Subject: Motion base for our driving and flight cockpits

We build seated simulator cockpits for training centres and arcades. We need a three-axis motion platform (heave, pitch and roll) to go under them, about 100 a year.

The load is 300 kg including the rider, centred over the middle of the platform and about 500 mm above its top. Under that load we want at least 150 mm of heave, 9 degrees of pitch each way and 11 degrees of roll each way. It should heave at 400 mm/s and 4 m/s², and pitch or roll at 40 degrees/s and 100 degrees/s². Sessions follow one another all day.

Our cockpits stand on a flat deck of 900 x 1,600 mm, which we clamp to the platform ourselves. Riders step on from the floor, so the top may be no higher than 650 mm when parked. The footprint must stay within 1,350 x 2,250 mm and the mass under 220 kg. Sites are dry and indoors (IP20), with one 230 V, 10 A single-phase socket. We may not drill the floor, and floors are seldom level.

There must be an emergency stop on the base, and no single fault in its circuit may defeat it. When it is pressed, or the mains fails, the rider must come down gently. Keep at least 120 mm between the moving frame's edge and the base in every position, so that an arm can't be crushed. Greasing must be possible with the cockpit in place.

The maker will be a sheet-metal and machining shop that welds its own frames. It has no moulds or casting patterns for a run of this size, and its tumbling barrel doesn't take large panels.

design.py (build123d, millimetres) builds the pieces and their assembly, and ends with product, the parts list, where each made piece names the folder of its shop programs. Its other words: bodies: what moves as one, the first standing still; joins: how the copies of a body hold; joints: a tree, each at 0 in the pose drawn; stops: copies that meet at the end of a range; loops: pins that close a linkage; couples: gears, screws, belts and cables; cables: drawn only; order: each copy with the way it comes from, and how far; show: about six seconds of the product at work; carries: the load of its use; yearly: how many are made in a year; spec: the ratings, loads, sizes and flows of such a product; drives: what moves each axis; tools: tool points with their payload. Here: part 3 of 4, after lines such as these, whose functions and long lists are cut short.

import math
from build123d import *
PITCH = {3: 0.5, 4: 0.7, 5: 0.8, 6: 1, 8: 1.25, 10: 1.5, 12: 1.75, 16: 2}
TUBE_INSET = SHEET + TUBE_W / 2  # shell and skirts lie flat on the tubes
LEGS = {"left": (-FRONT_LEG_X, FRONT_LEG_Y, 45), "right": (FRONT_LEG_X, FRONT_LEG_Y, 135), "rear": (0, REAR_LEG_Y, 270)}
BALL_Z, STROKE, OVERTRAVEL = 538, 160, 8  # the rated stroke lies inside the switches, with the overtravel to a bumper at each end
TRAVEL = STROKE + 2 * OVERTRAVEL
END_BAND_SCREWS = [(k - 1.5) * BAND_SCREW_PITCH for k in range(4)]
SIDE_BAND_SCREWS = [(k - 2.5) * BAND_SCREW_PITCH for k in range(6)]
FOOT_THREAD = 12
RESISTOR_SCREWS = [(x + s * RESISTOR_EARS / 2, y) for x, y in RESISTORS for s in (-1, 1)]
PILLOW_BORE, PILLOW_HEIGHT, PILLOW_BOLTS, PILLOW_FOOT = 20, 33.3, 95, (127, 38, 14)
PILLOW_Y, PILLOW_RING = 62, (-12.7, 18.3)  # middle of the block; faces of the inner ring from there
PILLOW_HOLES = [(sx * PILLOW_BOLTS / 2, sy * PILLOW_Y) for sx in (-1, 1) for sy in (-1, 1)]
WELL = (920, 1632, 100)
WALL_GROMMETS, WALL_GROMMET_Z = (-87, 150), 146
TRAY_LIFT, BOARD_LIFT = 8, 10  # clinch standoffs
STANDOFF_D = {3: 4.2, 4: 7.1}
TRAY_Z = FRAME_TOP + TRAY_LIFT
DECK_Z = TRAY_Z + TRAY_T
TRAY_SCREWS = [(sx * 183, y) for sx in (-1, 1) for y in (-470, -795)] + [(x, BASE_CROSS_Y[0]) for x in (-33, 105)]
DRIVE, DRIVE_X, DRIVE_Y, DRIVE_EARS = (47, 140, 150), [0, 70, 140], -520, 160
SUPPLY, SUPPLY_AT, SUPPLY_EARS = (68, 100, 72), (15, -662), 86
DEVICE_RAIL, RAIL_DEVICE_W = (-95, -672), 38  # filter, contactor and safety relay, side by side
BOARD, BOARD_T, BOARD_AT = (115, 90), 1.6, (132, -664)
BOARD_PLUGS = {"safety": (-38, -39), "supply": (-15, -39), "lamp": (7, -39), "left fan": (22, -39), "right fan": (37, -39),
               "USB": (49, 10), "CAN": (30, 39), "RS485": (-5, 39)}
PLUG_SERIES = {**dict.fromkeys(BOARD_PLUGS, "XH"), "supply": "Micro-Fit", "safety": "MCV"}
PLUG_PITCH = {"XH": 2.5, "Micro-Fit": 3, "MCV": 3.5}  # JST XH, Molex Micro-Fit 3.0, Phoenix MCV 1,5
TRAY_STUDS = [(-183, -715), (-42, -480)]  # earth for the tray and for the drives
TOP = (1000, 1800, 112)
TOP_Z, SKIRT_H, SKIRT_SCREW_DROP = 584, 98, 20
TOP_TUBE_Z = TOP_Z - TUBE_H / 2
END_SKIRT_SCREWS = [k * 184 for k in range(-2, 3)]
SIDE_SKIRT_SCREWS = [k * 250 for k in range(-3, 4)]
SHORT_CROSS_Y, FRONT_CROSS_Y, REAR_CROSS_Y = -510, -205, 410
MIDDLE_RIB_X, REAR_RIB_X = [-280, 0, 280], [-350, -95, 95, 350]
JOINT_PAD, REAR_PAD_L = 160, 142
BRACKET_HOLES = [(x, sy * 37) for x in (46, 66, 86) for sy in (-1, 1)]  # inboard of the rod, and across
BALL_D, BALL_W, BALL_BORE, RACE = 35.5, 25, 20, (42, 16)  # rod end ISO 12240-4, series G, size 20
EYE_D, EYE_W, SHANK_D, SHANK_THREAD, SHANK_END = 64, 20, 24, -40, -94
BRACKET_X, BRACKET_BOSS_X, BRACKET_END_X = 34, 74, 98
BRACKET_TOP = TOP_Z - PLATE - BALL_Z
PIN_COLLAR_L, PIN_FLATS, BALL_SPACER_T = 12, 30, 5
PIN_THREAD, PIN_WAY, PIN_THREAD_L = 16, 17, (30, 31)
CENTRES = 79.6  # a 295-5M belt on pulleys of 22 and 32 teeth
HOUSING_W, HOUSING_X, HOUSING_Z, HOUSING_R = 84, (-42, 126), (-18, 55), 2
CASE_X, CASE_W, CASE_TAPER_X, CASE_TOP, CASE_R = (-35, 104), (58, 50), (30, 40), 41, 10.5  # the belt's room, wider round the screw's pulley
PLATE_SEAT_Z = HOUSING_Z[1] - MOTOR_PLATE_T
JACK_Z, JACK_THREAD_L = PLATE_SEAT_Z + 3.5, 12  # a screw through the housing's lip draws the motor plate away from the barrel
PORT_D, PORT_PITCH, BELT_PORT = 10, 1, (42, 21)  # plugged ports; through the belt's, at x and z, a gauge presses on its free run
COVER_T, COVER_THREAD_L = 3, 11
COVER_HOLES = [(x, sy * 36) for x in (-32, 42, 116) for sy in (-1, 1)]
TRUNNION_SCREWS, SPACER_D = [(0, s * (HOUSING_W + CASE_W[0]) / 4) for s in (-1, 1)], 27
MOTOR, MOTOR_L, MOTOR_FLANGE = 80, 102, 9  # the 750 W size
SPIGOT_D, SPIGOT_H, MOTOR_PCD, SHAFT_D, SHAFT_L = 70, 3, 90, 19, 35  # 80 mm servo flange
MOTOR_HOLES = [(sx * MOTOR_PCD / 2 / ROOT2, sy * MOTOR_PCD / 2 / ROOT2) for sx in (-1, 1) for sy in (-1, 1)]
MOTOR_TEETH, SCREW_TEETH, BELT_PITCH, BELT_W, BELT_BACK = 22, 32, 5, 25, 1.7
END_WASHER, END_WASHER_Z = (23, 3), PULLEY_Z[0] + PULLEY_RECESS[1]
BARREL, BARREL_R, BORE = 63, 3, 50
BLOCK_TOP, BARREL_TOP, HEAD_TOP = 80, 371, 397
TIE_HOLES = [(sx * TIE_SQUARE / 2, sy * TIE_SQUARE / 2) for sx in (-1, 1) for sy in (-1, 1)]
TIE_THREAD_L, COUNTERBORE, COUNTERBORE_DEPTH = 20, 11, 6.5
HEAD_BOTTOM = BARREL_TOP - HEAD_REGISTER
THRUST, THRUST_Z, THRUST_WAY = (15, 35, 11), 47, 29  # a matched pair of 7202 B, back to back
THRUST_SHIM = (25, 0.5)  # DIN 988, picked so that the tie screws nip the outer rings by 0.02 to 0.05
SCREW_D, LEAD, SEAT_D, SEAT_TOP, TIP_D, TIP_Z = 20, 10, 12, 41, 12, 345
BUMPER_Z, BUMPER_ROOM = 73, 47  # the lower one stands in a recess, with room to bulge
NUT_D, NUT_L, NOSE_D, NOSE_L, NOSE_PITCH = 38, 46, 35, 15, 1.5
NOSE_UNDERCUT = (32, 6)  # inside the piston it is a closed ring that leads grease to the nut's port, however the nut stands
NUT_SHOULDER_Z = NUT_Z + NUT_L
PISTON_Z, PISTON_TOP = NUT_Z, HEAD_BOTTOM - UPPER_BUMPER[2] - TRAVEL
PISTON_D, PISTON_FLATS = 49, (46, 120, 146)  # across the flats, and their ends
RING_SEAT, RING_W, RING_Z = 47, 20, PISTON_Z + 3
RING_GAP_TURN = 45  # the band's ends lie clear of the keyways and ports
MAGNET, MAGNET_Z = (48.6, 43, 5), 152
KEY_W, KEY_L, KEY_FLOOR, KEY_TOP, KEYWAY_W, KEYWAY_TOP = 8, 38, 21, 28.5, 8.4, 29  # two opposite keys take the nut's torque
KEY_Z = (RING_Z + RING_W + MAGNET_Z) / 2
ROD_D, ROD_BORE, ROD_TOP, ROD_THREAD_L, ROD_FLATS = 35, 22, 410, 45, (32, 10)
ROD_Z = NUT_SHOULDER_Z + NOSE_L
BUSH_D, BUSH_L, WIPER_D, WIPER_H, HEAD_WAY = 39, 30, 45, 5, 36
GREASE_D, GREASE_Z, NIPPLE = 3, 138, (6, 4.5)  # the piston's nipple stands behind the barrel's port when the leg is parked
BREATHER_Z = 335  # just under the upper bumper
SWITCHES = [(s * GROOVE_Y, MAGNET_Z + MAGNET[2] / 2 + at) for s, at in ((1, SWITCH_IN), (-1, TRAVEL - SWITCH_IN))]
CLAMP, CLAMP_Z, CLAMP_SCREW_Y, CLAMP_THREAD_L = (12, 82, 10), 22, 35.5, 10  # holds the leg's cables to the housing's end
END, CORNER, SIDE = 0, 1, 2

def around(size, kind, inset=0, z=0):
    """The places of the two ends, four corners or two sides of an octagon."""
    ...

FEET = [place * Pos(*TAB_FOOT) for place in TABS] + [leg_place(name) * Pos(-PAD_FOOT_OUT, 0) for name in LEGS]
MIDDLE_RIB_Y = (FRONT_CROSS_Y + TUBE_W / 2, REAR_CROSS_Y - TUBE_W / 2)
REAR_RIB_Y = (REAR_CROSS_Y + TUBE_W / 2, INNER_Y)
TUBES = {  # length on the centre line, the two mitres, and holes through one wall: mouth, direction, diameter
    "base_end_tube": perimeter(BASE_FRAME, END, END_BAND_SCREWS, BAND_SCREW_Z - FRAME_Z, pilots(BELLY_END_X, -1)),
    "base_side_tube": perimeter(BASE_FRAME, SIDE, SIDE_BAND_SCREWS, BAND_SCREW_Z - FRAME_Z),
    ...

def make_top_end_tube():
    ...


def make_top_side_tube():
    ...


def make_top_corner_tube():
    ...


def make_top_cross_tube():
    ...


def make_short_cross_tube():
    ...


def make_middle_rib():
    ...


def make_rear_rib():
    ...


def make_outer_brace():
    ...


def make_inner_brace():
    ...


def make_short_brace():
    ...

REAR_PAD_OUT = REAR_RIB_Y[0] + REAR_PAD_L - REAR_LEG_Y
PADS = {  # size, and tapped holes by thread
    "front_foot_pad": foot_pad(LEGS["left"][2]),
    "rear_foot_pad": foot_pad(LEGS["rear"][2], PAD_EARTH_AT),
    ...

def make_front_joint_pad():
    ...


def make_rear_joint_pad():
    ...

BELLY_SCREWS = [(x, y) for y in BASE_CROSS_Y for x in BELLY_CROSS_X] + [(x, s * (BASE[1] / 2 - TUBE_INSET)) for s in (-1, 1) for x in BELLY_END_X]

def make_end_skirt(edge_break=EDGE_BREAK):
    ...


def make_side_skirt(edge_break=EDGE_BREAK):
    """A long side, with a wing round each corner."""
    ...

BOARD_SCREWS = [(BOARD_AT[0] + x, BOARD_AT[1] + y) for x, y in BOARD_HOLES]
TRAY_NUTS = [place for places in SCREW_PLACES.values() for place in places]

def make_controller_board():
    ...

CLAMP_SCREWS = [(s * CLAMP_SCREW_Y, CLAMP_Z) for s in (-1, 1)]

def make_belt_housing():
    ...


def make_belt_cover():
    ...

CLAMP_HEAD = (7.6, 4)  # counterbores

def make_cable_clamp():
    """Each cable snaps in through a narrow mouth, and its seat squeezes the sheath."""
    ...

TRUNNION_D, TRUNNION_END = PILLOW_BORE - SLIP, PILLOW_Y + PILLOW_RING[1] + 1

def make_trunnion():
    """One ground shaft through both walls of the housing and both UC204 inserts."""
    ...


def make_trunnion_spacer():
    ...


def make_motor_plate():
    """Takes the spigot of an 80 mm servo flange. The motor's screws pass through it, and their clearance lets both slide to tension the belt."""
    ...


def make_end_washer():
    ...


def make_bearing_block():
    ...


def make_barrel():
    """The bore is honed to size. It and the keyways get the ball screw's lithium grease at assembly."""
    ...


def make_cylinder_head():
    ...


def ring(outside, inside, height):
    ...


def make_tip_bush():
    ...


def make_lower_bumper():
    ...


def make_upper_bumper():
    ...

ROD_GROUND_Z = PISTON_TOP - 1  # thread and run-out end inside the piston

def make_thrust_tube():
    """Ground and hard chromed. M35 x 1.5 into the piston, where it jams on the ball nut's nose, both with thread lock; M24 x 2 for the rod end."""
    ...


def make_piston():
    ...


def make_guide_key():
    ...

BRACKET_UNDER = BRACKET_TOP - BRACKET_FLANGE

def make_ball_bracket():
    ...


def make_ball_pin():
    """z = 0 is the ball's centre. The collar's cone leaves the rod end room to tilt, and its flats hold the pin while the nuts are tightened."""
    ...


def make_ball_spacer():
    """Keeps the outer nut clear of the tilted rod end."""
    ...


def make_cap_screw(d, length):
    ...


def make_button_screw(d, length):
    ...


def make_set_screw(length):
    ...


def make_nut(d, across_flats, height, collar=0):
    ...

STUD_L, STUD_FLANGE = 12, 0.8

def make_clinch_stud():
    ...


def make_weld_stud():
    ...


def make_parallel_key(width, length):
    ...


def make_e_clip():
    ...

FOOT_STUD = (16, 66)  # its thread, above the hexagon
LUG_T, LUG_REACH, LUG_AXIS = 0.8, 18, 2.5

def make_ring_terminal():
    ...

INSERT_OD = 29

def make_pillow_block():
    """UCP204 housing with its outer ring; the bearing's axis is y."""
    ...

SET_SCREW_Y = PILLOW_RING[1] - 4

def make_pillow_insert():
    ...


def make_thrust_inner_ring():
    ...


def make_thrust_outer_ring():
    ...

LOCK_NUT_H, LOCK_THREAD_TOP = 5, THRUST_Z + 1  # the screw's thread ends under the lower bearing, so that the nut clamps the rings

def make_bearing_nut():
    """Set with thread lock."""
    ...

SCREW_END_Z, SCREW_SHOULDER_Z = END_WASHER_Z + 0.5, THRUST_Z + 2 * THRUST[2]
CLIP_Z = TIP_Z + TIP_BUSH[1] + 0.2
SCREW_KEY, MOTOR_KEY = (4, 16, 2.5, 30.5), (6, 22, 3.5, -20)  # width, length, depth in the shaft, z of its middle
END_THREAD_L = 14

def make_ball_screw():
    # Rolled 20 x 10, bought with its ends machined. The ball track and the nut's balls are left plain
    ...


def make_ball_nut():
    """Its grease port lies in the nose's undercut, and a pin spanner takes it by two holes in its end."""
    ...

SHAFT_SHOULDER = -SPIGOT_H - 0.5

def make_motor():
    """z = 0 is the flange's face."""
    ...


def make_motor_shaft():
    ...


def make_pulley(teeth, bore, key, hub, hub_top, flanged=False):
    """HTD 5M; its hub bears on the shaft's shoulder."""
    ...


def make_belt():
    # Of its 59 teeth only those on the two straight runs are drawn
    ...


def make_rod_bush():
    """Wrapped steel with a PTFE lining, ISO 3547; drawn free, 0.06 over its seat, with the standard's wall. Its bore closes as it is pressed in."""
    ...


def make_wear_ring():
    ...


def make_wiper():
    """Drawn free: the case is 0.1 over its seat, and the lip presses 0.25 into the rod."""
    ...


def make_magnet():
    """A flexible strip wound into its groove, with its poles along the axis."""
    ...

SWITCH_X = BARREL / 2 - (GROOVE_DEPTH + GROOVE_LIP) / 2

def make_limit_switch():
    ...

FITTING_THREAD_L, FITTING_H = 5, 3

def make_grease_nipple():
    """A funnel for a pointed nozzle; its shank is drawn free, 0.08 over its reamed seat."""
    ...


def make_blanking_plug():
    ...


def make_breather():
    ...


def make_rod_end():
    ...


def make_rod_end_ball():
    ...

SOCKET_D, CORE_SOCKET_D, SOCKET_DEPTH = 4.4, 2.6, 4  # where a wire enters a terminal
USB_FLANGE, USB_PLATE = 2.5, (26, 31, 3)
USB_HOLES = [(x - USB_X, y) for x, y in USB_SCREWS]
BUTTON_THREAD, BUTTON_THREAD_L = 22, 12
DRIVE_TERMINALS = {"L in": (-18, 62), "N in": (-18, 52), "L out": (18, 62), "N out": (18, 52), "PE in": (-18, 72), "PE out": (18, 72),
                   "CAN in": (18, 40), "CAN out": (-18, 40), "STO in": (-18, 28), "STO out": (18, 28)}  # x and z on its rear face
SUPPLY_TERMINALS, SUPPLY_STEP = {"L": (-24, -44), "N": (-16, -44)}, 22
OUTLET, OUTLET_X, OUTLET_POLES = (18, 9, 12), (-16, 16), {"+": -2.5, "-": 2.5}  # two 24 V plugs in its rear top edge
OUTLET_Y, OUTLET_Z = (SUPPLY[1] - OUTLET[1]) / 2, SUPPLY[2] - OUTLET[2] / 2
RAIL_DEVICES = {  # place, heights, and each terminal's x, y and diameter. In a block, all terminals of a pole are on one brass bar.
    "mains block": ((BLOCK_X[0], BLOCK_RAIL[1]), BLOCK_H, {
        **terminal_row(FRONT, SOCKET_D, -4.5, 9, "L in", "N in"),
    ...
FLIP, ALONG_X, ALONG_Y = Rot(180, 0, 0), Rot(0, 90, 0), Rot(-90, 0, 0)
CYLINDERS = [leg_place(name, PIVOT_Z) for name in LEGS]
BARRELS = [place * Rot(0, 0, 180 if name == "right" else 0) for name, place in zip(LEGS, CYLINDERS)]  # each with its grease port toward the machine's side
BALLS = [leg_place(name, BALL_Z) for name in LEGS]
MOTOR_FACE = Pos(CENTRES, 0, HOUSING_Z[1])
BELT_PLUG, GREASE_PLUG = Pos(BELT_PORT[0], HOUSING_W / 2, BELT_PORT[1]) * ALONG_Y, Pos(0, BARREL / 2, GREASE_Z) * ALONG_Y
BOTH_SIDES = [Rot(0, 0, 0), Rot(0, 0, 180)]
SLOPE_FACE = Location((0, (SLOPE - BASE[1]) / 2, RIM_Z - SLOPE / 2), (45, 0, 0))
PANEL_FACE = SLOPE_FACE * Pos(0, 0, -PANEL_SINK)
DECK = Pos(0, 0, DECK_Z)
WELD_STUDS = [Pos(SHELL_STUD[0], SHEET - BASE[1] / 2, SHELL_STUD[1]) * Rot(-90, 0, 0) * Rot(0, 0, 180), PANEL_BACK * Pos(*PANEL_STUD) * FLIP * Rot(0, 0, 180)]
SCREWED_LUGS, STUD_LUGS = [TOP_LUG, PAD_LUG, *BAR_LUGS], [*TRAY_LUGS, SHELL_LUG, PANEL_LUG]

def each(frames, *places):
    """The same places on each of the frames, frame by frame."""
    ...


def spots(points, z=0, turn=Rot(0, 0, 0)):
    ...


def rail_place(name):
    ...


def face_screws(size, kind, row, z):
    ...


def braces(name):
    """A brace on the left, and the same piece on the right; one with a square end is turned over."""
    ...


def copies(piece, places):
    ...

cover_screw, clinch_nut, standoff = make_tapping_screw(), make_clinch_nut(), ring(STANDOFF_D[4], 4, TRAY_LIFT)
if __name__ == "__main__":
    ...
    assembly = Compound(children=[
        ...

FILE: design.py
        *copies(ring(STANDOFF_D[3], 3, BOARD_LIFT), spots(BOARD_SCREWS, TRAY_Z)),  # Board standoff
        Pos(*BOARD_AT, TRAY_Z + BOARD_LIFT) * make_controller_board(),  # Controller board-1
        *copies(make_button_screw(3, 6), spots(BOARD_SCREWS, TRAY_Z + BOARD_LIFT + BOARD_T)),  # Board screw
        *copies(make_clinch_stud(), spots(TRAY_STUDS, TRAY_Z)),  # Tray earth stud
        *copies(make_weld_stud(), WELD_STUDS),  # Welded earth stud
        *copies(make_ring_terminal(), SCREWED_LUGS + STUD_LUGS),  # Earth terminal
        *copies(make_button_screw(5, 8), each(SCREWED_LUGS, Pos(0, 0, LUG_T))),  # Earth screw
        *copies(make_nut(5, 8, 4.7, 1.5), each(STUD_LUGS, Pos(0, 0, LUG_T))),  # Earth nut
        *copies(make_pillow_block(), each(CYLINDERS, Pos(0, PILLOW_Y), Pos(0, -PILLOW_Y))),  # Pillow block
        *copies(make_pillow_insert(), each(each(CYLINDERS, *BOTH_SIDES), Pos(0, PILLOW_Y))),  # Pillow insert
        *copies(make_set_screw(6), each(each(CYLINDERS, *BOTH_SIDES), Pos(0, PILLOW_Y + SET_SCREW_Y, PILLOW_BORE / 2 + 6))),  # Insert set screw, thread lock
        *copies(ring(20, 10.5, 2), each(CYLINDERS, *spots(PILLOW_HOLES, PILLOW_FOOT[2] - PILLOW_HEIGHT))),  # Pillow washer
        *copies(make_cap_screw(10, 25), each(CYLINDERS, *spots(PILLOW_HOLES, PILLOW_FOOT[2] + 2 - PILLOW_HEIGHT))),  # Pillow bolt, thread lock
        *copies(make_belt_housing(), CYLINDERS),  # Belt housing
        *copies(make_trunnion(), each(CYLINDERS, ALONG_Y)),  # Trunnion
        *copies(make_set_screw(8), each(CYLINDERS, *spots(TRUNNION_SCREWS, -TRUNNION_D / 2 - 8, FLIP))),  # Trunnion set screw, thread lock
        *copies(make_trunnion_spacer(), each(each(CYLINDERS, *BOTH_SIDES), Pos(0, HOUSING_W / 2) * ALONG_Y)),  # Trunnion spacer
        *copies(make_belt_cover(), each(CYLINDERS, Pos(0, 0, HOUSING_Z[0] - COVER_T))),  # Belt cover
        *copies(make_button_screw(4, 12), each(CYLINDERS, *spots(COVER_HOLES, HOUSING_Z[0] - COVER_T, FLIP))),  # Belt cover screw, thread lock
        *copies(make_cable_clamp(), CYLINDERS),  # Cable clamp
        *copies(make_cap_screw(4, 16), each(CYLINDERS, *(Pos(HOUSING_X[1] + CLAMP[0] - CLAMP_HEAD[1], y, z) * ALONG_X for y, z in CLAMP_SCREWS))),  # Clamp screw, thread lock
        *copies(make_motor_plate(), each(CYLINDERS, Pos(CENTRES, 0, PLATE_SEAT_Z))),  # Motor plate
        *copies(make_cap_screw(4, 16), each(CYLINDERS, Pos(HOUSING_X[1], 0, JACK_Z) * ALONG_X)),  # Tension screw, thread lock
        *copies(make_motor(), each(CYLINDERS, MOTOR_FACE)),  # Servo motor
        *copies(make_motor_shaft(), each(CYLINDERS, MOTOR_FACE)),  # Motor rotor
        *copies(ring(10, 5.3, 1), each(each(CYLINDERS, MOTOR_FACE), *spots(MOTOR_HOLES, MOTOR_FLANGE))),  # Motor washer
        *copies(make_cap_screw(5, 30), each(each(CYLINDERS, MOTOR_FACE), *spots(MOTOR_HOLES, MOTOR_FLANGE + 1))),  # Motor screw, thread lock
        *copies(make_parallel_key(*MOTOR_KEY[:2]), each(CYLINDERS, MOTOR_FACE * Pos(SHAFT_D / 2 - MOTOR_KEY[2], 0, MOTOR_KEY[3]))),  # Motor key
        *copies(make_pulley(MOTOR_TEETH, SHAFT_D, MOTOR_KEY, 28, HOUSING_Z[1] + SHAFT_SHOULDER, flanged=True), each(CYLINDERS, Pos(CENTRES, 0))),  # Motor pulley
        *copies(make_parallel_key(*SCREW_KEY[:2]), each(CYLINDERS, Pos(SEAT_D / 2 - SCREW_KEY[2], 0, SCREW_KEY[3]))),  # Screw key
        *copies(make_pulley(SCREW_TEETH, SEAT_D, SCREW_KEY, 24, SEAT_TOP), CYLINDERS),  # Screw pulley
        *copies(make_belt(), CYLINDERS),  # Belt
        *copies(make_end_washer(), each(CYLINDERS, *spots([(0, 0), (CENTRES, 0)], END_WASHER_Z, FLIP))),  # End washer
        *copies(make_cap_screw(5, 16), each(CYLINDERS, *spots([(0, 0), (CENTRES, 0)], END_WASHER_Z - END_WASHER[1], FLIP))),  # End screw, thread lock
        *copies(make_bearing_block(), CYLINDERS),  # Bearing block
        *copies(make_thrust_outer_ring(), each(CYLINDERS, Pos(0, 0, THRUST_Z), Pos(0, 0, THRUST_Z + THRUST[2]))),  # Thrust bearing outer ring
        *copies(make_thrust_inner_ring(), each(CYLINDERS, Pos(0, 0, THRUST_Z), Pos(0, 0, THRUST_Z + THRUST[2]))),  # Thrust bearing inner ring
        *copies(ring(THRUST[1], *THRUST_SHIM), each(CYLINDERS, Pos(0, 0, SCREW_SHOULDER_Z))),  # Bearing shim
        *copies(make_bearing_nut(), each(CYLINDERS, Pos(0, 0, THRUST_Z - LOCK_NUT_H))),  # Bearing lock nut
        *copies(make_cap_screw(6, 50), each(CYLINDERS, *spots(TIE_HOLES, CASE_TOP + COUNTERBORE_DEPTH, FLIP))),  # Tie screw, thread lock
        *copies(make_ball_screw(), CYLINDERS),  # Ball screw
        *copies(make_tip_bush(), each(CYLINDERS, Pos(0, 0, TIP_Z))),  # Tip bush
        *copies(make_e_clip(), each(CYLINDERS, Pos(0, 0, CLIP_Z))),  # Tip clip
        *copies(make_lower_bumper(), each(CYLINDERS, Pos(0, 0, BUMPER_Z))),  # Lower bumper
        *copies(make_upper_bumper(), each(CYLINDERS, Pos(0, 0, PISTON_TOP + TRAVEL))),  # Upper bumper
        *copies(make_barrel(), BARRELS),  # Barrel
        *copies(make_limit_switch(), each(CYLINDERS, *(Pos(SWITCH_X, y, z) for y, z in SWITCHES))),  # Limit switch
        *copies(make_blanking_plug(), [place for foot, barrel in zip(CYLINDERS, BARRELS) for place in (foot * BELT_PLUG, barrel * GREASE_PLUG)]),  # Blanking plug
        *copies(make_breather(), each(BARRELS, Pos(0, BARREL / 2, BREATHER_Z) * ALONG_Y)),  # Breather
        *copies(make_cylinder_head(), CYLINDERS),  # Cylinder head
        *copies(make_rod_bush(), each(CYLINDERS, Pos(0, 0, HEAD_BOTTOM))),  # Rod bush
        *copies(make_wiper(), each(CYLINDERS, Pos(0, 0, HEAD_TOP - WIPER_H))),  # Rod wiper
        *copies(make_cap_screw(6, 35), each(CYLINDERS, *spots(TIE_HOLES, HEAD_TOP - COUNTERBORE_DEPTH))),  # Head screw, thread lock
        *copies(make_ball_nut(), CYLINDERS),  # Ball nut
        *copies(make_piston(), BARRELS),  # Piston
        *copies(make_wear_ring(), each(BARRELS, Pos(0, 0, RING_Z + 0.05) * Rot(0, 0, RING_GAP_TURN))),  # Wear ring
        *copies(make_guide_key(), each(each(BARRELS, *BOTH_SIDES), Pos(-KEY_FLOOR, 0, KEY_Z) * Rot(0, -90, 0))),  # Guide key
        *copies(make_magnet(), each(BARRELS, Pos(0, 0, MAGNET_Z))),  # Magnet
        *copies(make_grease_nipple(), each(BARRELS, Pos(0, PISTON_FLATS[0] / 2, GREASE_Z) * ALONG_Y)),  # Grease nipple
        *copies(make_thrust_tube(), CYLINDERS),  # Thrust tube
        *copies(make_nut(SHANK_D, 36, 12), each(CYLINDERS, Pos(0, 0, ROD_TOP) * Rot(0, 0, 30))),  # Rod lock nut
        *copies(make_rod_end(), BALLS),  # Rod end
        *copies(make_rod_end_ball(), BALLS),  # Rod end ball
        *copies(make_ball_pin(), each(BALLS, ALONG_X)),  # Ball pin
        *copies(ring(30, 17, 3), each(BALLS, Pos(BRACKET_BOSS_X, 0) * ALONG_X)),  # Pin washer
        *copies(make_ball_spacer(), each(BALLS, Pos(-BALL_W / 2, 0) * ALONG_X * FLIP)),  # Ball spacer
        *copies(make_nut(PIN_THREAD, 24, 14.8, 4.8), each(BALLS, Pos(BRACKET_BOSS_X + 3, 0) * ALONG_X, Pos(-BALL_W / 2 - BALL_SPACER_T, 0) * ALONG_X * FLIP)),  # Pin nut
        *copies(make_ball_bracket(), BALLS),  # Ball bracket
        *copies(make_cap_screw(8, 20), each(BALLS, *spots(BRACKET_HOLES, BRACKET_UNDER, FLIP))),  # Bracket screw, thread lock
        *copies(make_top_end_tube(), around(TOP, END, TUBE_INSET, TOP_TUBE_Z)),  # Top end tube
        *copies(make_top_corner_tube(), around(TOP, CORNER, TUBE_INSET, TOP_TUBE_Z)),  # Top corner tube
        *copies(make_top_side_tube(), around(TOP, SIDE, TUBE_INSET, TOP_TUBE_Z)),  # Top side tube
        *copies(make_top_cross_tube(), [Pos(0, y, TOP_TUBE_Z) for y in (FRONT_CROSS_Y, REAR_CROSS_Y)]),  # Top cross tube
        Pos(0, SHORT_CROSS_Y, TOP_TUBE_Z) * make_short_cross_tube(),  # Short cross tube-1

        *copies(make_middle_rib(), [Pos(x, sum(MIDDLE_RIB_Y) / 2, TOP_TUBE_Z) * Rot(0, 0, 90) for x in MIDDLE_RIB_X]),  # Middle rib
        *copies(make_rear_rib(), [Pos(x, sum(REAR_RIB_Y) / 2, TOP_TUBE_Z) * Rot(0, 0, 90) for x in REAR_RIB_X]),  # Rear rib
        *copies(make_outer_brace(), braces("outer")),  # Outer brace
        *copies(make_inner_brace(), braces("inner")),  # Inner brace
        *copies(make_short_brace(), braces("short")),  # Short brace
        *copies(make_front_joint_pad(), each(BALLS[:2], Pos(JOINT_PAD / 2, 0, BRACKET_TOP))),  # Front joint pad
        BALLS[2] * Pos(REAR_PAD_L / 2 - REAR_PAD_OUT, 0, BRACKET_TOP) * make_rear_joint_pad(),  # Rear joint pad-1
        *copies(make_end_skirt(), around(TOP, END, z=TOP_Z)),  # End skirt
        *copies(make_side_skirt(), around(TOP, SIDE, z=TOP_Z)),  # Side skirt
        *copies(cover_screw, face_screws(TOP, END, END_SKIRT_SCREWS, TOP_Z - SKIRT_SCREW_DROP) + face_screws(TOP, SIDE, SIDE_SKIRT_SCREWS, TOP_Z - SKIRT_SCREW_DROP)),  # Skirt screw
    ])


# ---------------------------------------------------------------- the product: pieces

POWDER, BLACK_POWDER, BLACK_STEEL = "#3a3a3c paint", "#1c1c1e paint", "blackened steel"


def thread(d, start, end, male=False, pitch=None):
    return {"male": male, "d": d, "pitch": pitch or PITCH[d], "from": list(start), "to": list(end)}


def axial(d, z0, z1, male=False, pitch=None):
    return thread(d, (0, 0, z0), (0, 0, z1), male, pitch)


def made(material, finish, *names, **more):
    return {name: {"folder": name.lower().replace(" ", "_"), "material": material, "finish": finish, **more} for name in names}


def unit(name, finish, grams, *threads, **more):
    return {"bought": name, "finish": finish, "grams": grams, **({"threads": list(threads)} if threads else {}), **more}


def standard(name, finish=BLACK_STEEL):
    return {"bought": name, "finish": finish}


LOCKED = {  # the legs' screws turn or shake, and go in with thread lock
    "Insert set screw": standard("ISO4026 M6x6"),
    "Trunnion set screw": standard("ISO4026 M6x8"),
    "Pillow bolt": standard("ISO4762 M10x25", "zinc steel"),
    "Bracket screw": standard("ISO4762 M8x20"),
    "Tie screw": standard("ISO4762 M6x50"),
    "Head screw": standard("ISO4762 M6x35"),
    "Motor screw": standard("ISO4762 M5x30"),
    "End screw": standard("ISO4762 M5x16"),
    "Tension screw": standard("ISO4762 M4x16"),
    "Clamp screw": standard("ISO4762 M4x16"),
    "Belt cover screw": standard("ISO7380 M4x12"),
}


def full_name(piece):
    return f"{piece}, thread lock" if piece in LOCKED else piece


MOTOR_NAME = "AC servo motor 80 mm, 220 V 750 W, 2.39 N m at 3000 rpm, 5000 rpm at most, 23-bit absolute encoder"
SCREW_NAME = "ball screw 20 x 10 with round nut, ends machined"
THRUST_NAME = "angular contact ball bearing 7202 B, 15x35x11, sealed on both sides and greased for life, universally matched for light preload"
PILLOW_NAME = "pillow block bearing UCP204"
ROD_END_NAME = "spherical rod end ISO 12240-4 series G, bore 20, M24x2, PTFE lined, 17 degrees of tilt"
INLET_NAME = "IEC C14 mains inlet with two-pole switch and fuse, 250 V 10 A"
SUPPLY_NAME = "enclosed power supply 230 V to 24 V 2.5 A"
BUTTON_BARREL = axial(BUTTON_THREAD, 0, -BUTTON_THREAD_L, True, 1)
FITTING = axial(6, 0, -FITTING_THREAD_L, True)

PIECES = {
    **made("mild steel S235", POWDER, *(name.replace("_", " ").capitalize() for name in [*TUBES, *PADS])),
    **made("steel DC01", POWDER, "Front shell", "Rear shell", "Side shell", "Corner shell", "Well", "Panel recess", "Bottom plate", "Control panel", "End skirt", "Side skirt"),
    **made("galvanised steel DX51D", "zinc steel", "Tray", "Breaker strap"),
    **made("aluminium 5052-H32", "aluminium", "Label plate"),
    **made("aluminium 6061-T6", BLACK_POWDER, "Belt housing", "Belt cover", "Bearing block", "Cylinder head"),
    **made("aluminium 6063-T6", "aluminium", "Barrel"),
    **made("aluminium 6061-T6", "aluminium", "Piston", threads=[axial(NOSE_D, NUT_SHOULDER_Z, PISTON_TOP, pitch=NOSE_PITCH)]),
    **made("steel C45", "chrome", "Thrust tube",
           threads=[axial(ROD_D, ROD_Z, ROD_GROUND_Z - NOSE_PITCH, True, NOSE_PITCH), axial(SHANK_D, ROD_TOP, ROD_TOP - ROD_THREAD_L, pitch=2)]),
    **made("mild steel S235", BLACK_STEEL, "Motor plate", "End washer", "Ball bracket", "Trunnion spacer", "Ball spacer"),
    **made("alloy steel 42CrMo4", BLACK_STEEL, "Ball pin"),
    **made("alloy steel 42CrMo4", "steel", "Trunnion"),
    **made("acetal (POM)", "white plastic", "Tip bush", "Guide key"),
    **made("TPU", "#b8862d plastic", "Lower bumper", "Upper bumper"),
    **made("PA12", "black plastic", "Cable clamp"),
    **made("FR4", "green plastic", "Controller board"),
    "Servo motor": unit(MOTOR_NAME, "#1a1a1c paint", 1650),
    "Motor rotor": unit(MOTOR_NAME, "steel", 500, axial(5, -SHAFT_L, END_THREAD_L - SHAFT_L)),
    "Ball screw": unit(SCREW_NAME, "steel", 690, axial(5, SCREW_END_Z, SCREW_END_Z + END_THREAD_L), axial(THRUST[0], SEAT_TOP, LOCK_THREAD_TOP, True, 1)),
    "Ball nut": unit(SCREW_NAME, "steel", 320, axial(NOSE_D, NUT_SHOULDER_Z + NOSE_UNDERCUT[1], ROD_Z, True, NOSE_PITCH)),
    "Thrust bearing outer ring": unit(THRUST_NAME, "steel", 28),
    "Thrust bearing inner ring": unit(THRUST_NAME, "steel", 17),
    "Bearing shim": unit("shim ring DIN 988 25x35x0.5", "steel", 2),
    "Bearing lock nut": unit("bearing nut DIN 981 KM2, M15x1, set with thread lock", "steel", 10, axial(THRUST[0], 0, LOCK_NUT_H, pitch=1)),
    "Pillow block": unit(PILLOW_NAME, "stainless steel", 560),
    "Pillow insert": unit(PILLOW_NAME, "steel", 90, thread(6, (0, SET_SCREW_Y, INSERT_OD / 2), (0, SET_SCREW_Y, PILLOW_BORE / 2))),
    "Rod end": unit(ROD_END_NAME, BLACK_STEEL, 560, axial(SHANK_D, SHANK_THREAD, SHANK_END, True, 2)),
    "Rod end ball": unit(ROD_END_NAME, "chrome", 100),
    "Motor pulley": unit("toothed pulley HTD 22-5M-25, steel, flanged, bore 19 with keyway", "steel", 130),
    "Screw pulley": unit("toothed pulley HTD 32-5M-25, aluminium, bore 12 with keyway", "aluminium", 125),
    "Belt": unit("toothed belt HTD 295-5M-25, 5 mm pitch", "black rubber", 27, material="rubber CR"),
    "Motor key": unit("parallel key DIN 6885 A 6x6x22", "steel", 6),
    "Screw key": unit("parallel key DIN 6885 A 4x4x16", "steel", 2),
    "Wear ring": unit("guide band 20 x 1.5, PTFE with 40% bronze", "#6b5a45 plastic", 13, material="PTFE", flexible=True),
    "Rod bush": unit("PTFE-lined wrapped plain bush ISO 3547, 35x39x30", "zinc steel", 50),
    "Rod wiper": unit("rod wiper 35x45x5, polyurethane in a steel case", "black rubber", 9, material="TPU"),
    "Magnet": unit("flexible piston magnet ring, 5 wide, magnetised along the axis", "black rubber", 7, material="rubber NBR"),
    "Limit switch": unit("magnetic cylinder limit switch 24 V with slot clip", "black plastic", 1),
    "Grease nipple": unit("flush drive-in grease nipple DIN 3405, 6 mm", "zinc steel", 1),
    "Blanking plug": unit("blanking plug M10x1 with collar and hexagon socket", BLACK_STEEL, 5, axial(PORT_D, 0, -FITTING_THREAD_L, True, PORT_PITCH)),
    "Breather": unit("sintered breather M6", "brass", 2, FITTING),
    "Levelling foot": unit("levelling foot M12, 50 across, with a rubber sole and a hexagon socket in its stud", "zinc steel", 150, axial(FOOT_THREAD, *FOOT_STUD, True)),
    "Grommet": unit("rubber grommet for a 25 hole", "black rubber", 2, material="rubber EPDM"),
    "Cable bush": unit("long rubber grommet for a 25 hole", "black rubber", 5, material="rubber EPDM"),
    "Fan": unit("axial fan 120x25, 24 V 3 W", "black plastic", 150),
    "Mains inlet": unit(INLET_NAME, "#2c2c2e plastic", 30),
    "Mains switch": unit(INLET_NAME, "#d02a2a plastic", 2),
    "Breaker": unit("two-pole circuit breaker with residual current trip, 230 V C10 30 mA", "white plastic", 330),
    "USB socket": unit("USB feed-through panel socket, D size", "#dcdcdc paint", 25),
    "Socket fixing plate": unit("D-size fixing plate with two M3 threads", "zinc steel", 8, *(thread(3, (*hole, 0), (*hole, -USB_PLATE[2])) for hole in USB_HOLES)),
    "Start button": unit("22 mm push button switch, 24 V, normally open", "#4fc47a plastic", 25, BUTTON_BARREL),
    "Run lamp": unit("22 mm LED signal lamp 24 V 0.5 W", "#1f6b1a plastic", 18, BUTTON_BARREL),
    "Emergency stop button": unit("22 mm emergency stop switch, 40 mm head, two normally closed contacts", "#d2303a plastic", 45, BUTTON_BARREL),
    "Button nut": unit("panel nut M22x1", "black plastic", 2, axial(BUTTON_THREAD, 0, 4, pitch=1)),
    "Servo drive": unit("AC servo drive 230 V 750 W, 16 A peak, CANopen, two-channel safe torque off, dynamic braking", "#161618 plastic", 1100),
    "Braking resistor": unit("aluminium-cased braking resistor 50 ohm 400 W with thermal cut-out switch", "aluminium", 750),
    "Power supply": unit(SUPPLY_NAME, "#dedede paint", 410),
    "Supply plug": unit(SUPPLY_NAME, "#6f9a2c plastic", 4),
    "Mains filter": unit("mains filter 250 V 10 A with rail clip", "#9a9a9c paint", 230),
    "Mounting rail": unit("top hat rail 35x7.5, EN 60715", "zinc steel", 40),
    "Mains terminal block": unit("two-pole distribution terminal block 4 mm2, three joined terminals a pole, with rail clip", "grey plastic", 70),
    "24 V terminal block": unit("two-pole distribution terminal block 1.5 mm2, three joined terminals a pole, with rail clip", "grey plastic", 60),
    "Contactor": unit("two-pole contactor 20 A with mirror contact, 24 V coil and rail clip", "#9a9a9c plastic", 230),
    "Safety relay": unit("two-channel safety relay 24 V with monitored reset, three safe 24 V outputs, a signal contact and rail clip", "#9a9a9c plastic", 200),
    "Side duct": unit("slotted wiring duct 25x30, 425 long", "#8e9092 plastic", 60, material="PVC"),
    "Rear duct": unit("slotted wiring duct 25x30, 397 long", "#8e9092 plastic", 55, material="PVC"),
    "Earth terminal": unit("ring terminal M5, 2.5 mm2", "brass", 1),
    "Welded earth stud": unit("weld stud ISO 13918 PT M5x12", "steel", 2, axial(5, STUD_FLANGE, STUD_L, True), material="mild steel S235"),
    "Foot lock nut": standard("ISO4032 M12", "zinc steel"),
    "Tip clip": standard("DIN6799 9"),
    "Label rivet": standard("RIVET 2x2.5", "aluminium"),
    "Clinch nut": standard("CLINCH M4", "steel"),
    "Tray standoff": standard("STANDOFF M4x8", "zinc steel"),
    "Resistor standoff": standard("STANDOFF M4x8", "zinc steel"),
    "Board standoff": standard("STANDOFF M3x10", "zinc steel"),
    "Tray earth stud": standard("STUD M5x12", "zinc steel"),
    "Earth nut": standard("ISO7040 M5", "zinc steel"),
    "Device nut": standard("ISO10511 M3", "zinc steel"),
    "Rod lock nut": standard("ISO4035 M24x2"),
    "Pin nut": standard("ISO7040 M16"),
    "Fan nut": standard("ISO10511 M4", "zinc steel"),
    "Pin washer": standard("ISO7089 M16"),
    "Pillow washer": standard("ISO7089 M10", "zinc steel"),
    "Motor washer": standard("ISO7089 M5"),
    **{full_name(piece): screw for piece, screw in LOCKED.items()},
    "Tray screw": standard("ISO4762 M4x8"),
    "Unit screw": standard("ISO4762 M4x8"),
    "Resistor screw": standard("ISO4762 M4x10"),
    **{name: standard("TAPPING 4.2x13") for name in ("Bottom screw", "Well screw", "Shell screw", "Skirt screw")},
    "Earth screw": standard("ISO7380 M5x8", "zinc steel"),
    "Fan screw": standard("ISO7380 M4x35", "stainless steel"),
    "Panel screw": standard("ISO7380 M4x6", "stainless steel"),
    "Duct screw": standard("ISO7380 M4x6"),
    "Device screw": standard("ISO7380 M3x10", "stainless steel"),
    "Board screw": standard("ISO7380 M3x6", "stainless steel"),
}


# ---------------------------------------------------------------- bodies, joints and joins


def named(piece, count, first=1):
    return [f"{full_name(piece)}-{n}" for n in range(first, first + count)]


def of_leg(k, piece, count=1):
    """The copies of a piece that belong to leg k."""
    return named(piece, count, k * count + 1)


def one(k, piece):
    return of_leg(k, piece)[0]


def listed(k, **counts):
    return [copy for piece, count in counts.items() for copy in of_leg(k, piece.replace("_", " "), count)]


def point(frame, *xyz):
    return [round(v, 3) for v in (frame * Pos(*xyz)).position]


def way(frame, *xyz):
    return [round(v, 6) for v in (frame * Pos(*xyz)).position - frame.position]


def ring_of(ends, corners, long_sides):
    """The eight pieces round an octagon, in turn."""
    return [ends[0], f"{corners}-1", f"{long_sides}-1", f"{corners}-2", ends[1], f"{corners}-3", f"{long_sides}-2", f"{corners}-4"]


def welds(*pairs):
    return [[a, b, "weld"] for a, b in pairs]


def seams(ring_):
    return welds(*zip(ring_, ring_[1:] + ring_[:1]))


BASE_RING = ring_of(named("Base end tube", 2), "Base corner tube", "Base side tube")
TOP_RING = ring_of(named("Top end tube", 2), "Top corner tube", "Top side tube")
SHELL_ENDS = {"Front shell-1": ["Corner shell-1", "Corner shell-4"], "Rear shell-1": ["Corner shell-2", "Corner shell-3"]}
TOP_MEMBERS = [named("Top cross tube", 2), named("Middle rib", 3) + named("Rear rib", 4) + named("Outer brace", 2) + named("Short brace", 2),
               named("Inner brace", 2), ["Short cross tube-1", "Rear joint pad-1"] + named("Front joint pad", 2)]
RAIL_COPIES = [["Safety relay-1", "Contactor-1", "Mains filter-1"], ["24 V terminal block-1", "Mains terminal block-1"]]
TRAY_INSERTS = named("Board standoff", 4) + named("Clinch nut", len(TRAY_NUTS), 5) + named("Tray earth stud", 2)

BODIES = {"base": ["Well-1"], "platform": TOP_RING + sum(TOP_MEMBERS, []) + named("End skirt", 2) + named("Side skirt", 2) + named("Skirt screw", 24) + ["Earth terminal-1", "Earth screw-1"]}
JOINTS, LOOPS, COUPLES, STOPS, DRIVES = [], [], [], [], []
JOINS = [  # MIG fillet welds on the frames; TIG on the shell's corners, ground flush; the studs by capacitor discharge
    *seams(BASE_RING), *seams(TOP_RING), *welds(*((end, corner) for end, corners in SHELL_ENDS.items() for corner in corners)),
    *welds(("Panel recess-1", "Front shell-1"), ("Earth bar-1", "Base end tube-1")),
    *welds(*zip(named("Welded earth stud", 2), ("Front shell-1", "Control panel-1"))),
    *welds(*((cross, side) for cross in named("Base cross tube", 5) for side in named("Base side tube", 2))),
    *welds(*((pad_, cross) for pad_ in named("Front foot pad", 2) for cross in named("Base cross tube", 2))),
    *welds(*(("Rear foot pad-1", cross) for cross in named("Base cross tube", 2, 4))),
    *welds(*zip(named("Foot tab", 4), sorted(2 * named("Base side tube", 2)))),
    *welds(*((cross, side) for cross in named("Top cross tube", 2) for side in named("Top side tube", 2))),
    *welds(*((rib, cross) for rib in named("Middle rib", 3) for cross in named("Top cross tube", 2))),
    *welds(*((rib, cross) for rib in named("Rear rib", 4) for cross in ("Top cross tube-2", "Top end tube-2"))),
    *welds(*(("Rear joint pad-1", tube) for tube in ("Rear rib-2", "Rear rib-3", "Top cross tube-2"))),
    *(join for n in (1, 2) for join in welds(
        (f"Outer brace-{n}", f"Top side tube-{3 - n}"), (f"Outer brace-{n}", "Top end tube-1"),
        (f"Short brace-{n}", f"Top side tube-{3 - n}"), (f"Short brace-{n}", "Top cross tube-1"),
        (f"Inner brace-{n}", f"Outer brace-{n}"), (f"Inner brace-{n}", "Top cross tube-1"), (f"Inner brace-{n}", "Short cross tube-1"),
        (f"Front joint pad-{n}", f"Inner brace-{n}"), (f"Front joint pad-{n}", f"Short brace-{n}"))),
    *([copy, "Panel recess-1", "press"] for copy in named("Clinch nut", 4)),
    *([copy, "Well-1", "press"] for copy in named("Tray standoff", len(TRAY_SCREWS))),
    *([copy, "Tray-1", "press"] for copy in TRAY_INSERTS),
    *([copy, "Bottom plate-1", "press"] for copy in named("Resistor standoff", len(RESISTOR_SCREWS))),
    *([copy, rail, "clamp"] for rail, devices in zip(named("Mounting rail", 2), RAIL_COPIES) for copy in devices),
]

# 2.39 N m rated and 7.17 N m peak through a 22:32 belt and a 10 mm lead, 87% efficient; 400 mm/s at 3,490 rpm of the motor.
# The belt is pulled with 137 N at the rated torque and 410 N at the peak; its 25 mm bear 450.
# With the payload centred 500 above the frame, the rear leg carries 1,570 N at rest. At those limits a leg carries 2,970 N along it and 280 N across,
# which is 0.9 MPa in its bush, and the base has 3.5 times the moment that keeps it from tipping.
# The rated stroke gives 160 of heave, and at mid height 9.4 degrees of pitch and 11.7 of roll each way.
# A leg stops from full speed in 7 mm. At 0 it is parked on its bumper, in its lower switch, from where the drive only lifts it.
LEG_RATED, LEG_PEAK, LEG_SPEED, PAYLOAD = 1900, 5700, 400, 300
LOW, HIGH = OVERTRAVEL, OVERTRAVEL + STROKE

for k, (leg, foot, ball) in enumerate(zip(LEGS, CYLINDERS, BALLS)):
    cylinder, rod, screw, rotor, slide = (f"{leg} {part}" for part in ("cylinder", "rod", "screw", "rotor", "leg"))
    washers, end_screws = of_leg(k, "End washer", 2), of_leg(k, "End screw", 2)
    BODIES[cylinder] = listed(k, Belt_housing=1, Trunnion=1, Trunnion_set_screw=2, Trunnion_spacer=2, Pillow_insert=2, Insert_set_screw=2, Belt_cover=1, Belt_cover_screw=6,
                              Cable_clamp=1, Clamp_screw=2, Motor_plate=1, Tension_screw=1, Servo_motor=1, Motor_washer=4, Motor_screw=4, Belt=1, Bearing_block=1,
                              Thrust_bearing_outer_ring=2, Bearing_shim=1, Tie_screw=4, Lower_bumper=1, Upper_bumper=1, Barrel=1, Limit_switch=2, Blanking_plug=2, Breather=1,
                              Cylinder_head=1, Rod_bush=1, Rod_wiper=1, Head_screw=4)
    BODIES[rod] = listed(k, Thrust_tube=1, Ball_nut=1, Piston=1, Wear_ring=1, Guide_key=2, Magnet=1, Grease_nipple=1, Rod_lock_nut=1, Rod_end=1)
    BODIES[screw] = listed(k, Ball_screw=1, Thrust_bearing_inner_ring=2, Bearing_lock_nut=1, Screw_key=1, Screw_pulley=1, Tip_bush=1, Tip_clip=1) + [washers[0], end_screws[0]]
    BODIES[rotor] = listed(k, Motor_rotor=1, Motor_key=1, Motor_pulley=1) + [washers[1], end_screws[1]]
    BODIES["platform"] += listed(k, Rod_end_ball=1, Ball_pin=1, Pin_washer=1, Ball_spacer=1, Pin_nut=2, Ball_bracket=1, Bracket_screw=6)
    JOINTS += [
        # The loop swings a foot from -1 to 2.5 degrees, and its housing would meet the pad at 5; it is listed without a range
        {"name": f"{leg} foot", "type": "hinge", "on": "base", "moves": cylinder, "at": point(foot, 0, 0, 0), "axis": way(foot, 0, 1, 0)},
        {"name": slide, "type": "slide", "on": cylinder, "moves": rod, "at": point(foot, 0, 0, BARREL_TOP), "axis": [0, 0, 1], "range": [0, HIGH]},
        {"name": screw, "type": "hinge", "on": cylinder, "moves": screw, "at": point(foot, 0, 0, THRUST_Z + THRUST[2]), "axis": [0, 0, 1]},
        {"name": rotor, "type": "hinge", "on": cylinder, "moves": rotor, "at": point(foot * MOTOR_FACE, 0, 0, 0), "axis": [0, 0, 1]},
    ]
    # A ball tilts 13.8 degrees in the rated stroke, 14.7 with one leg parked and 16.8 with all bumpers squeezed, of the rod end's 17; it is listed without a range
    ball_joint = {"type": "ball", "at": point(ball, 0, 0, 0), "axis": way(ball, 1, 0, 0)}
    if leg == "rear":
        JOINTS.append({"name": "rear ball", "on": rod, "moves": "platform", **ball_joint})
    else:
        LOOPS.append({"between": [rod, "platform"], **ball_joint})
    COUPLES += [
        {"follows": screw, "drive": slide, "ratio": -360 / LEAD, "between": [one(k, "Ball screw"), one(k, "Ball nut")], "unit": True},
        {"follows": rotor, "drive": screw, "between": [one(k, "Motor pulley"), one(k, "Screw pulley")], "belt": one(k, "Belt")},
    ]
    STOPS += [{"joint": slide, "at": 0, "between": [one(k, "Ball nut"), one(k, "Lower bumper")]},
              {"joint": slide, "at": TRAVEL, "between": [one(k, "Piston"), one(k, "Upper bumper")]}]
    DRIVES.append({"joint": slide, "by": [one(k, "Servo motor"), one(k, "Motor rotor")], "rated": LEG_RATED, "peak": LEG_PEAK, "speed": LEG_SPEED, "brake": False})
    JOINS += [
        # A limit switch is held by the clip that it is sold with, which is drawn as one with it
        *([copy, one(k, "Barrel"), "clamp"] for copy in of_leg(k, "Limit switch", 2)),
        [one(k, "Rod bush"), one(k, "Cylinder head"), "press"], [one(k, "Rod wiper"), one(k, "Cylinder head"), "press"],
        [one(k, "Lower bumper"), one(k, "Bearing block"), "glue"], [one(k, "Upper bumper"), one(k, "Cylinder head"), "glue"],
        [one(k, "Grease nipple"), one(k, "Piston"), "press"],
    ]


# ---------------------------------------------------------------- order of assembly

UP, DOWN = [0, 0, 1], [0, 0, -1]
OUT, IN = way(SLOPE_FACE, 0, 0, 1), way(SLOPE_FACE, 0, 0, -1)


def put(what, side=None, travel=None, **more):
    return {"put": [what] if isinstance(what, str) else what, **({"from": side, "travel": travel} if side else {}), **more}


def group(name, *steps):
    return {"group": name, "steps": list(steps)}


def ring_steps(ring_, travel):
    return [put(ring_[0]), put(ring_[1], UP, travel), put(ring_[2::4], UP, travel), put(ring_[3::2], UP, travel), put(ring_[4], UP, travel)]


def earthed(n, side, travel, count=1):
    """Ring terminals from the n-th on, with their screws or, on studs, their nuts."""
    fixing = named("Earth screw", count, n) if n <= len(SCREWED_LUGS) else named("Earth nut", count, n - len(SCREWED_LUGS))
    return [put(named("Earth terminal", count, n), side, travel), put(fixing, side, travel + 5)]


def face_steps(piece, per_end, per_side):
    rows = [([0, -1, 0], per_end, 1), ([0, 1, 0], per_end, per_end + 1), ([1, 0, 0], per_side, 2 * per_end + 1), ([-1, 0, 0], per_side, 2 * per_end + per_side + 1)]
    return [put(named(piece, count, first), side, 18) for side, count, first in rows]


def cylinder_steps(k, leg):
    """One leg is built and run on the bench, then set on its pad. Its belt is drawn tight before the motor's screws go in; all of that is reached from above on the machine."""
    inboard, outboard, left, right = (way(CYLINDERS[k], *v) for v in ((1, 0, 0), (-1, 0, 0), (0, 1, 0), (0, -1, 0)))
    key_sides, port_side = [way(BARRELS[k], s, 0, 0) for s in (-1, 1)], way(BARRELS[k], 0, 1, 0)
    outer, inner = of_leg(k, "Thrust bearing outer ring", 2), of_leg(k, "Thrust bearing inner ring", 2)
    spacers, pillows, inserts, plugs, nuts = (of_leg(k, piece, 2) for piece in ("Trunnion spacer", "Pillow block", "Pillow insert", "Blanking plug", "Pin nut"))
    return [
        group(f"{leg} piston", put(one(k, "Piston")), put(one(k, "Grease nipple"), port_side, 8),
              *(put(key, side, 8) for key, side in zip(of_leg(k, "Guide key", 2), key_sides)), put(listed(k, Wear_ring=1, Magnet=1), in_place="wound")),
        group(f"{leg} thrust block", put(one(k, "Bearing block")), put(one(k, "Bearing shim"), DOWN, 30), put([outer[1], inner[1]], DOWN, 30), put([outer[0], inner[0]], DOWN, 20),
              put(one(k, "Lower bumper"), UP, 15)),
        group(f"{leg} housing", put(one(k, "Belt housing")), put(one(k, "Cable clamp"), inboard, 10), put(of_leg(k, "Clamp screw", 2), inboard, 25)),
        group(f"{leg} head", put(one(k, "Cylinder head")), put(one(k, "Rod bush"), DOWN, 35), put(one(k, "Rod wiper"), UP, 10), put(one(k, "Upper bumper"), DOWN, 10)),
        group(f"{leg} motor", put(listed(k, Servo_motor=1, Motor_rotor=1)), put(one(k, "Motor key"), inboard, 10)),
        group(f"{leg} belt set", put(listed(k, Screw_pulley=1, Motor_pulley=1)), put(one(k, "Belt"), in_place="wound")),
        group(f"{leg} eye", put(listed(k, Rod_end=1, Rod_end_ball=1)), put(one(k, "Rod lock nut"), DOWN, 60)),
        group(f"{leg} bracket", put(one(k, "Ball bracket")), put(one(k, "Ball pin"), outboard, 70), put(one(k, "Pin washer"), inboard, 30), put(nuts[0], inboard, 30)),
        group(f"{leg} actuator",
              put(listed(k, Ball_screw=1, Ball_nut=1)), put(f"@{leg} piston", UP, 280), put(one(k, "Tip bush"), UP, 20), put(one(k, "Tip clip"), outboard, 20),
              put(one(k, "Thrust tube"), UP, 230), put(f"@{leg} thrust block", DOWN, 75), put(one(k, "Bearing lock nut"), DOWN, 45), put(one(k, "Screw key"), inboard, 10),
              put(one(k, "Barrel"), UP, 335), put(of_leg(k, "Limit switch", 2), UP, 275),
              put(f"@{leg} head", UP, 75), put(of_leg(k, "Head screw", 4), UP, 60), put(f"@{leg} housing", DOWN, 50), put(of_leg(k, "Tie screw", 4), DOWN, 120),
              put(one(k, "Motor plate"), UP, 370), put(f"@{leg} motor", UP, 395), put(f"@{leg} belt set", DOWN, 75), put(of_leg(k, "End washer", 2), DOWN, 40), put(of_leg(k, "End screw", 2), DOWN, 55),
              put(one(k, "Tension screw"), inboard, 25), put(of_leg(k, "Motor washer", 4), UP, 100), put(of_leg(k, "Motor screw", 4), UP, 130),
              put(plugs[0], left, 10), put([plugs[1], one(k, "Breather")], port_side, 10),
              put(one(k, "Trunnion"), left, 130), put(of_leg(k, "Trunnion set screw", 2), DOWN, 15), put(one(k, "Belt cover"), DOWN, 10), put(of_leg(k, "Belt cover screw", 6), DOWN, 15),
              put(f"@{leg} eye", UP, 50), put(f"@{leg} bracket", inboard, 70), put(one(k, "Ball spacer"), outboard, 35), put(nuts[1], outboard, 30),
              put(spacers[0], left, 45), put(spacers[1], right, 45), put([pillows[0], inserts[0]], left, 45), put([pillows[1], inserts[1]], right, 45), put(of_leg(k, "Insert set screw", 2), UP, 25)),
        put(f"@{leg} actuator", UP, 60), put(of_leg(k, "Pillow washer", 4), UP, 50), put(of_leg(k, "Pillow bolt", 4), UP, 80),
    ]


def rail_steps(devices):
    return [put(device, [-1, 0, 0], 130 - RAIL_DEVICE_W * n) for n, device in enumerate(devices)]


FRONT_END, REAR_END = SHELL_ENDS

ORDER = [  # Frames, shell and panel are powder coated after their last weld. The bare base frame gets its plate and feet lying upside down; all else is done from above or the side.
    *ring_steps(BASE_RING, 60), put(named("Base cross tube", 5), UP, 60), put(named("Front foot pad", 2) + ["Rear foot pad-1", "Earth bar-1"] + named("Foot tab", 4), UP, 50),
    group("top frame", *ring_steps(TOP_RING, 60), *(put(members, UP, 60) for members in TOP_MEMBERS), *earthed(1, DOWN, 50)),
    group("recess", put("Panel recess-1"), put(named("Clinch nut", 4), IN, 10)),
    group("front end", put(FRONT_END), put(SHELL_ENDS[FRONT_END], UP, 200), put("@recess", IN, 30), put("Welded earth stud-1", [0, 1, 0], 15), *earthed(9, [0, 1, 0], 15),
          put(named("Fan", 2), IN, 30), put(named("Fan screw", 8), OUT, 40), put(named("Fan nut", 8), IN, 15)),
    group("rear end", put(REAR_END), put(SHELL_ENDS[REAR_END], UP, 200)),
    group("bottom", put("Bottom plate-1"), put(named("Resistor standoff", len(RESISTOR_SCREWS)), DOWN, 10)),
    put("@bottom", DOWN, 15), put(named("Bottom screw", len(BELLY_SCREWS)), DOWN, 20), put(named("Levelling foot", len(FEET)), DOWN, 50), put(named("Foot lock nut", len(FEET)), UP, 40),
    put(named("Braking resistor", 3), UP, 50), put(named("Resistor screw", len(RESISTOR_SCREWS)), UP, 55), put(named("Cable bush", 4), [0, 1, 0], 35), *earthed(2, UP, 40, 5),
    *(step for k, leg in enumerate(LEGS) for step in cylinder_steps(k, leg)),
    group("well", put("Well-1"), put(named("Tray standoff", len(TRAY_SCREWS)), DOWN, 10), put(named("Grommet", 3), UP, 10), put(named("Grommet", 2, 4), [0, 1, 0], 10)),
    put("@well", UP, 520), put(named("Well screw", 10), UP, 130),
    group("tray", put("Tray-1"), put(TRAY_INSERTS, DOWN, 15), put(named("Grommet", 3, 6), UP, 10), put(named("Mounting rail", 2), UP, 10), put(named("Duct screw", 4, 7), UP, 15),
          *(step for devices in RAIL_COPIES for step in rail_steps(devices)),
          put(named("Side duct", 2) + ["Rear duct-1"], UP, 70), put(named("Duct screw", 6), UP, 70), put("Controller board-1", UP, 70), put(named("Board screw", 4), UP, 70),
          *earthed(7, UP, 70, 2),
          put(named("Servo drive", 3), UP, 70), put(["Power supply-1", *named("Supply plug", 2)], UP, 155), put(named("Unit screw", 8), UP, 170)),
    put("@tray", UP, 120), put(named("Tray screw", len(TRAY_SCREWS)), UP, 170),
    put("@front end", [0, -1, 0], 300), put("@rear end", [0, 1, 0], 300), put("Side shell-1", [1, 0, 0], 190), put("Side shell-2", [-1, 0, 0], 190),
    *face_steps("Shell screw", len(END_BAND_SCREWS), len(SIDE_BAND_SCREWS)),
    group("panel", put("Control panel-1"), put("Welded earth stud-2", IN, 15), *earthed(10, IN, 15),
          put(named("Label plate", 6), OUT, 10), put(named("Label rivet", 12), OUT, 10), put(["Mains inlet-1", "Mains switch-1"], OUT, 35),
          put(["USB socket-1", "Start button-1", "Run lamp-1", "Emergency stop button-1"], OUT, 40), put(named("Button nut", 3) + ["Socket fixing plate-1"], IN, 40),
          put("Breaker-1", IN, 40), put("Breaker strap-1", IN, 55), put(named("Device screw", 8), OUT, 15), put(named("Device nut", 6), IN, 10)),
    put("@panel", OUT, 70), put(named("Panel screw", 4), OUT, 20),
    put("@top frame", UP, 60), *(put(of_leg(k, "Bracket screw", 6), path=[[0, 0, -60], way(foot, -600, 0, 0)]) for k, foot in enumerate(CYLINDERS)),
    put("Side skirt-1", [1, 0, 0], 120), put("Side skirt-2", [-1, 0, 0], 120), put("End skirt-1", [0, -1, 0], 10), put("End skirt-2", [0, 1, 0], 10),
    *face_steps("Skirt screw", len(END_SKIRT_SCREWS), len(SIDE_SKIRT_SCREWS)),
]


# ---------------------------------------------------------------- cables

BEND = 3.6  # radius of a cable's bends, in diameters
BLACK, BROWN, BLUE, EARTH, RED, GREY = (f"{colour} plastic" for colour in ("black", "#5a3a22", "#27408b", "#7a9a1e", "#a01818", "#55585c"))
WIRE, CORE, TWIN, DATA = 3, 2, 3, 4  # diameters: 1.5 mm2 mains wire, 0.5 mm2 wire, 2 x 0.34 mm2, shielded pairs


def cable(d, finish, *route):
    """A lead along its corners, each rounded. A body's name or a radius in the route holds for the corners after it."""
    body, radius, corners = "base", BEND * d, []
    for item in route:
        if isinstance(item, str):
            body = item
        elif isinstance(item, (int, float)):
            radius = item
        else:
            corners.append((body, Vector(item), radius))
    runs = [(b[1] - a[1]).normalized() for a, b in zip(corners, corners[1:])]
    through = [(*corners[0][:2], runs[0])]
    for (body, corner, radius), before, after in zip(corners[1:], runs, runs[1:]):
        reach = max(d, radius * math.tan(math.radians(before.get_angle(after)) / 2))
        through += [(body, corner - before * reach, before), (body, corner + after * reach, after)]
    through.append((*corners[-1][:2], runs[-1]))
    return {"d": d, "finish": finish, "through": [[body, [round(v, 2) for v in p], [round(v, 4) for v in run]] for body, p, run in through]}


def at_z(p, z):
    return p[0], p[1], z


def at_y(p, y):
    return p[0], y, p[2]


def jumper(d, finish, a, b, z):
    """Up out of one terminal, across at the height z, and down into the other."""
    return cable(d, finish, a, at_z(a, z), at_z(b, z), b)


def behind_panel(x, y, *depths):
    return [point(PANEL_FACE, x, y, -depth) for depth in depths]


def through_wall(k, across, up, *ys):
    return [(WALL_GROMMETS[k] + across, y, WALL_GROMMET_Z + up) for y in ys]


def on_rail(name, terminal):
    _, (shoulder, _), terminals = RAIL_DEVICES[name]
    return point(rail_place(name), *terminals[terminal][:2], shoulder - SOCKET_DEPTH)


def on_supply(pole):
    if pole in OUTLET_POLES:
        return point(DECK * Pos(*SUPPLY_AT), OUTLET_X[1] + OUTLET_POLES[pole], SUPPLY[1] / 2 - SOCKET_DEPTH, OUTLET_Z)
    return point(DECK * Pos(*SUPPLY_AT), *SUPPLY_TERMINALS[pole], SUPPLY[2] - SUPPLY_STEP - SOCKET_DEPTH)


def on_drive(k, terminal):
    x, z = DRIVE_TERMINALS[terminal]
    return DRIVE_X[k] + x, DRIVE_Y + DRIVE[1] / 2 - SOCKET_DEPTH, DECK_Z + z


def on_board(plug, pin=0):
    """pin: in pitches from the plug's middle."""
    return point(Pos(*BOARD_AT, TRAY_Z + BOARD_LIFT + BOARD_T) * Pos(pin * PLUG_PITCH[PLUG_SERIES[plug]], 0), *BOARD_PLUGS[plug], 0)


def on_lug(lug, run=18):
    """The end of a ring terminal's barrel, and a corner in line with it."""
    return [point(lug, LUG_REACH + along, 0, LUG_AXIS) for along in (0, run)]


def drive_link(d, finish, start, end):
    return cable(d, finish, start, at_y(start, start[1] + 24), at_y(end, end[1] + 24), end)


WALL_OUT, WALL_IN = -WELL[1] / 2 - 26, -WELL[1] / 2 + 14
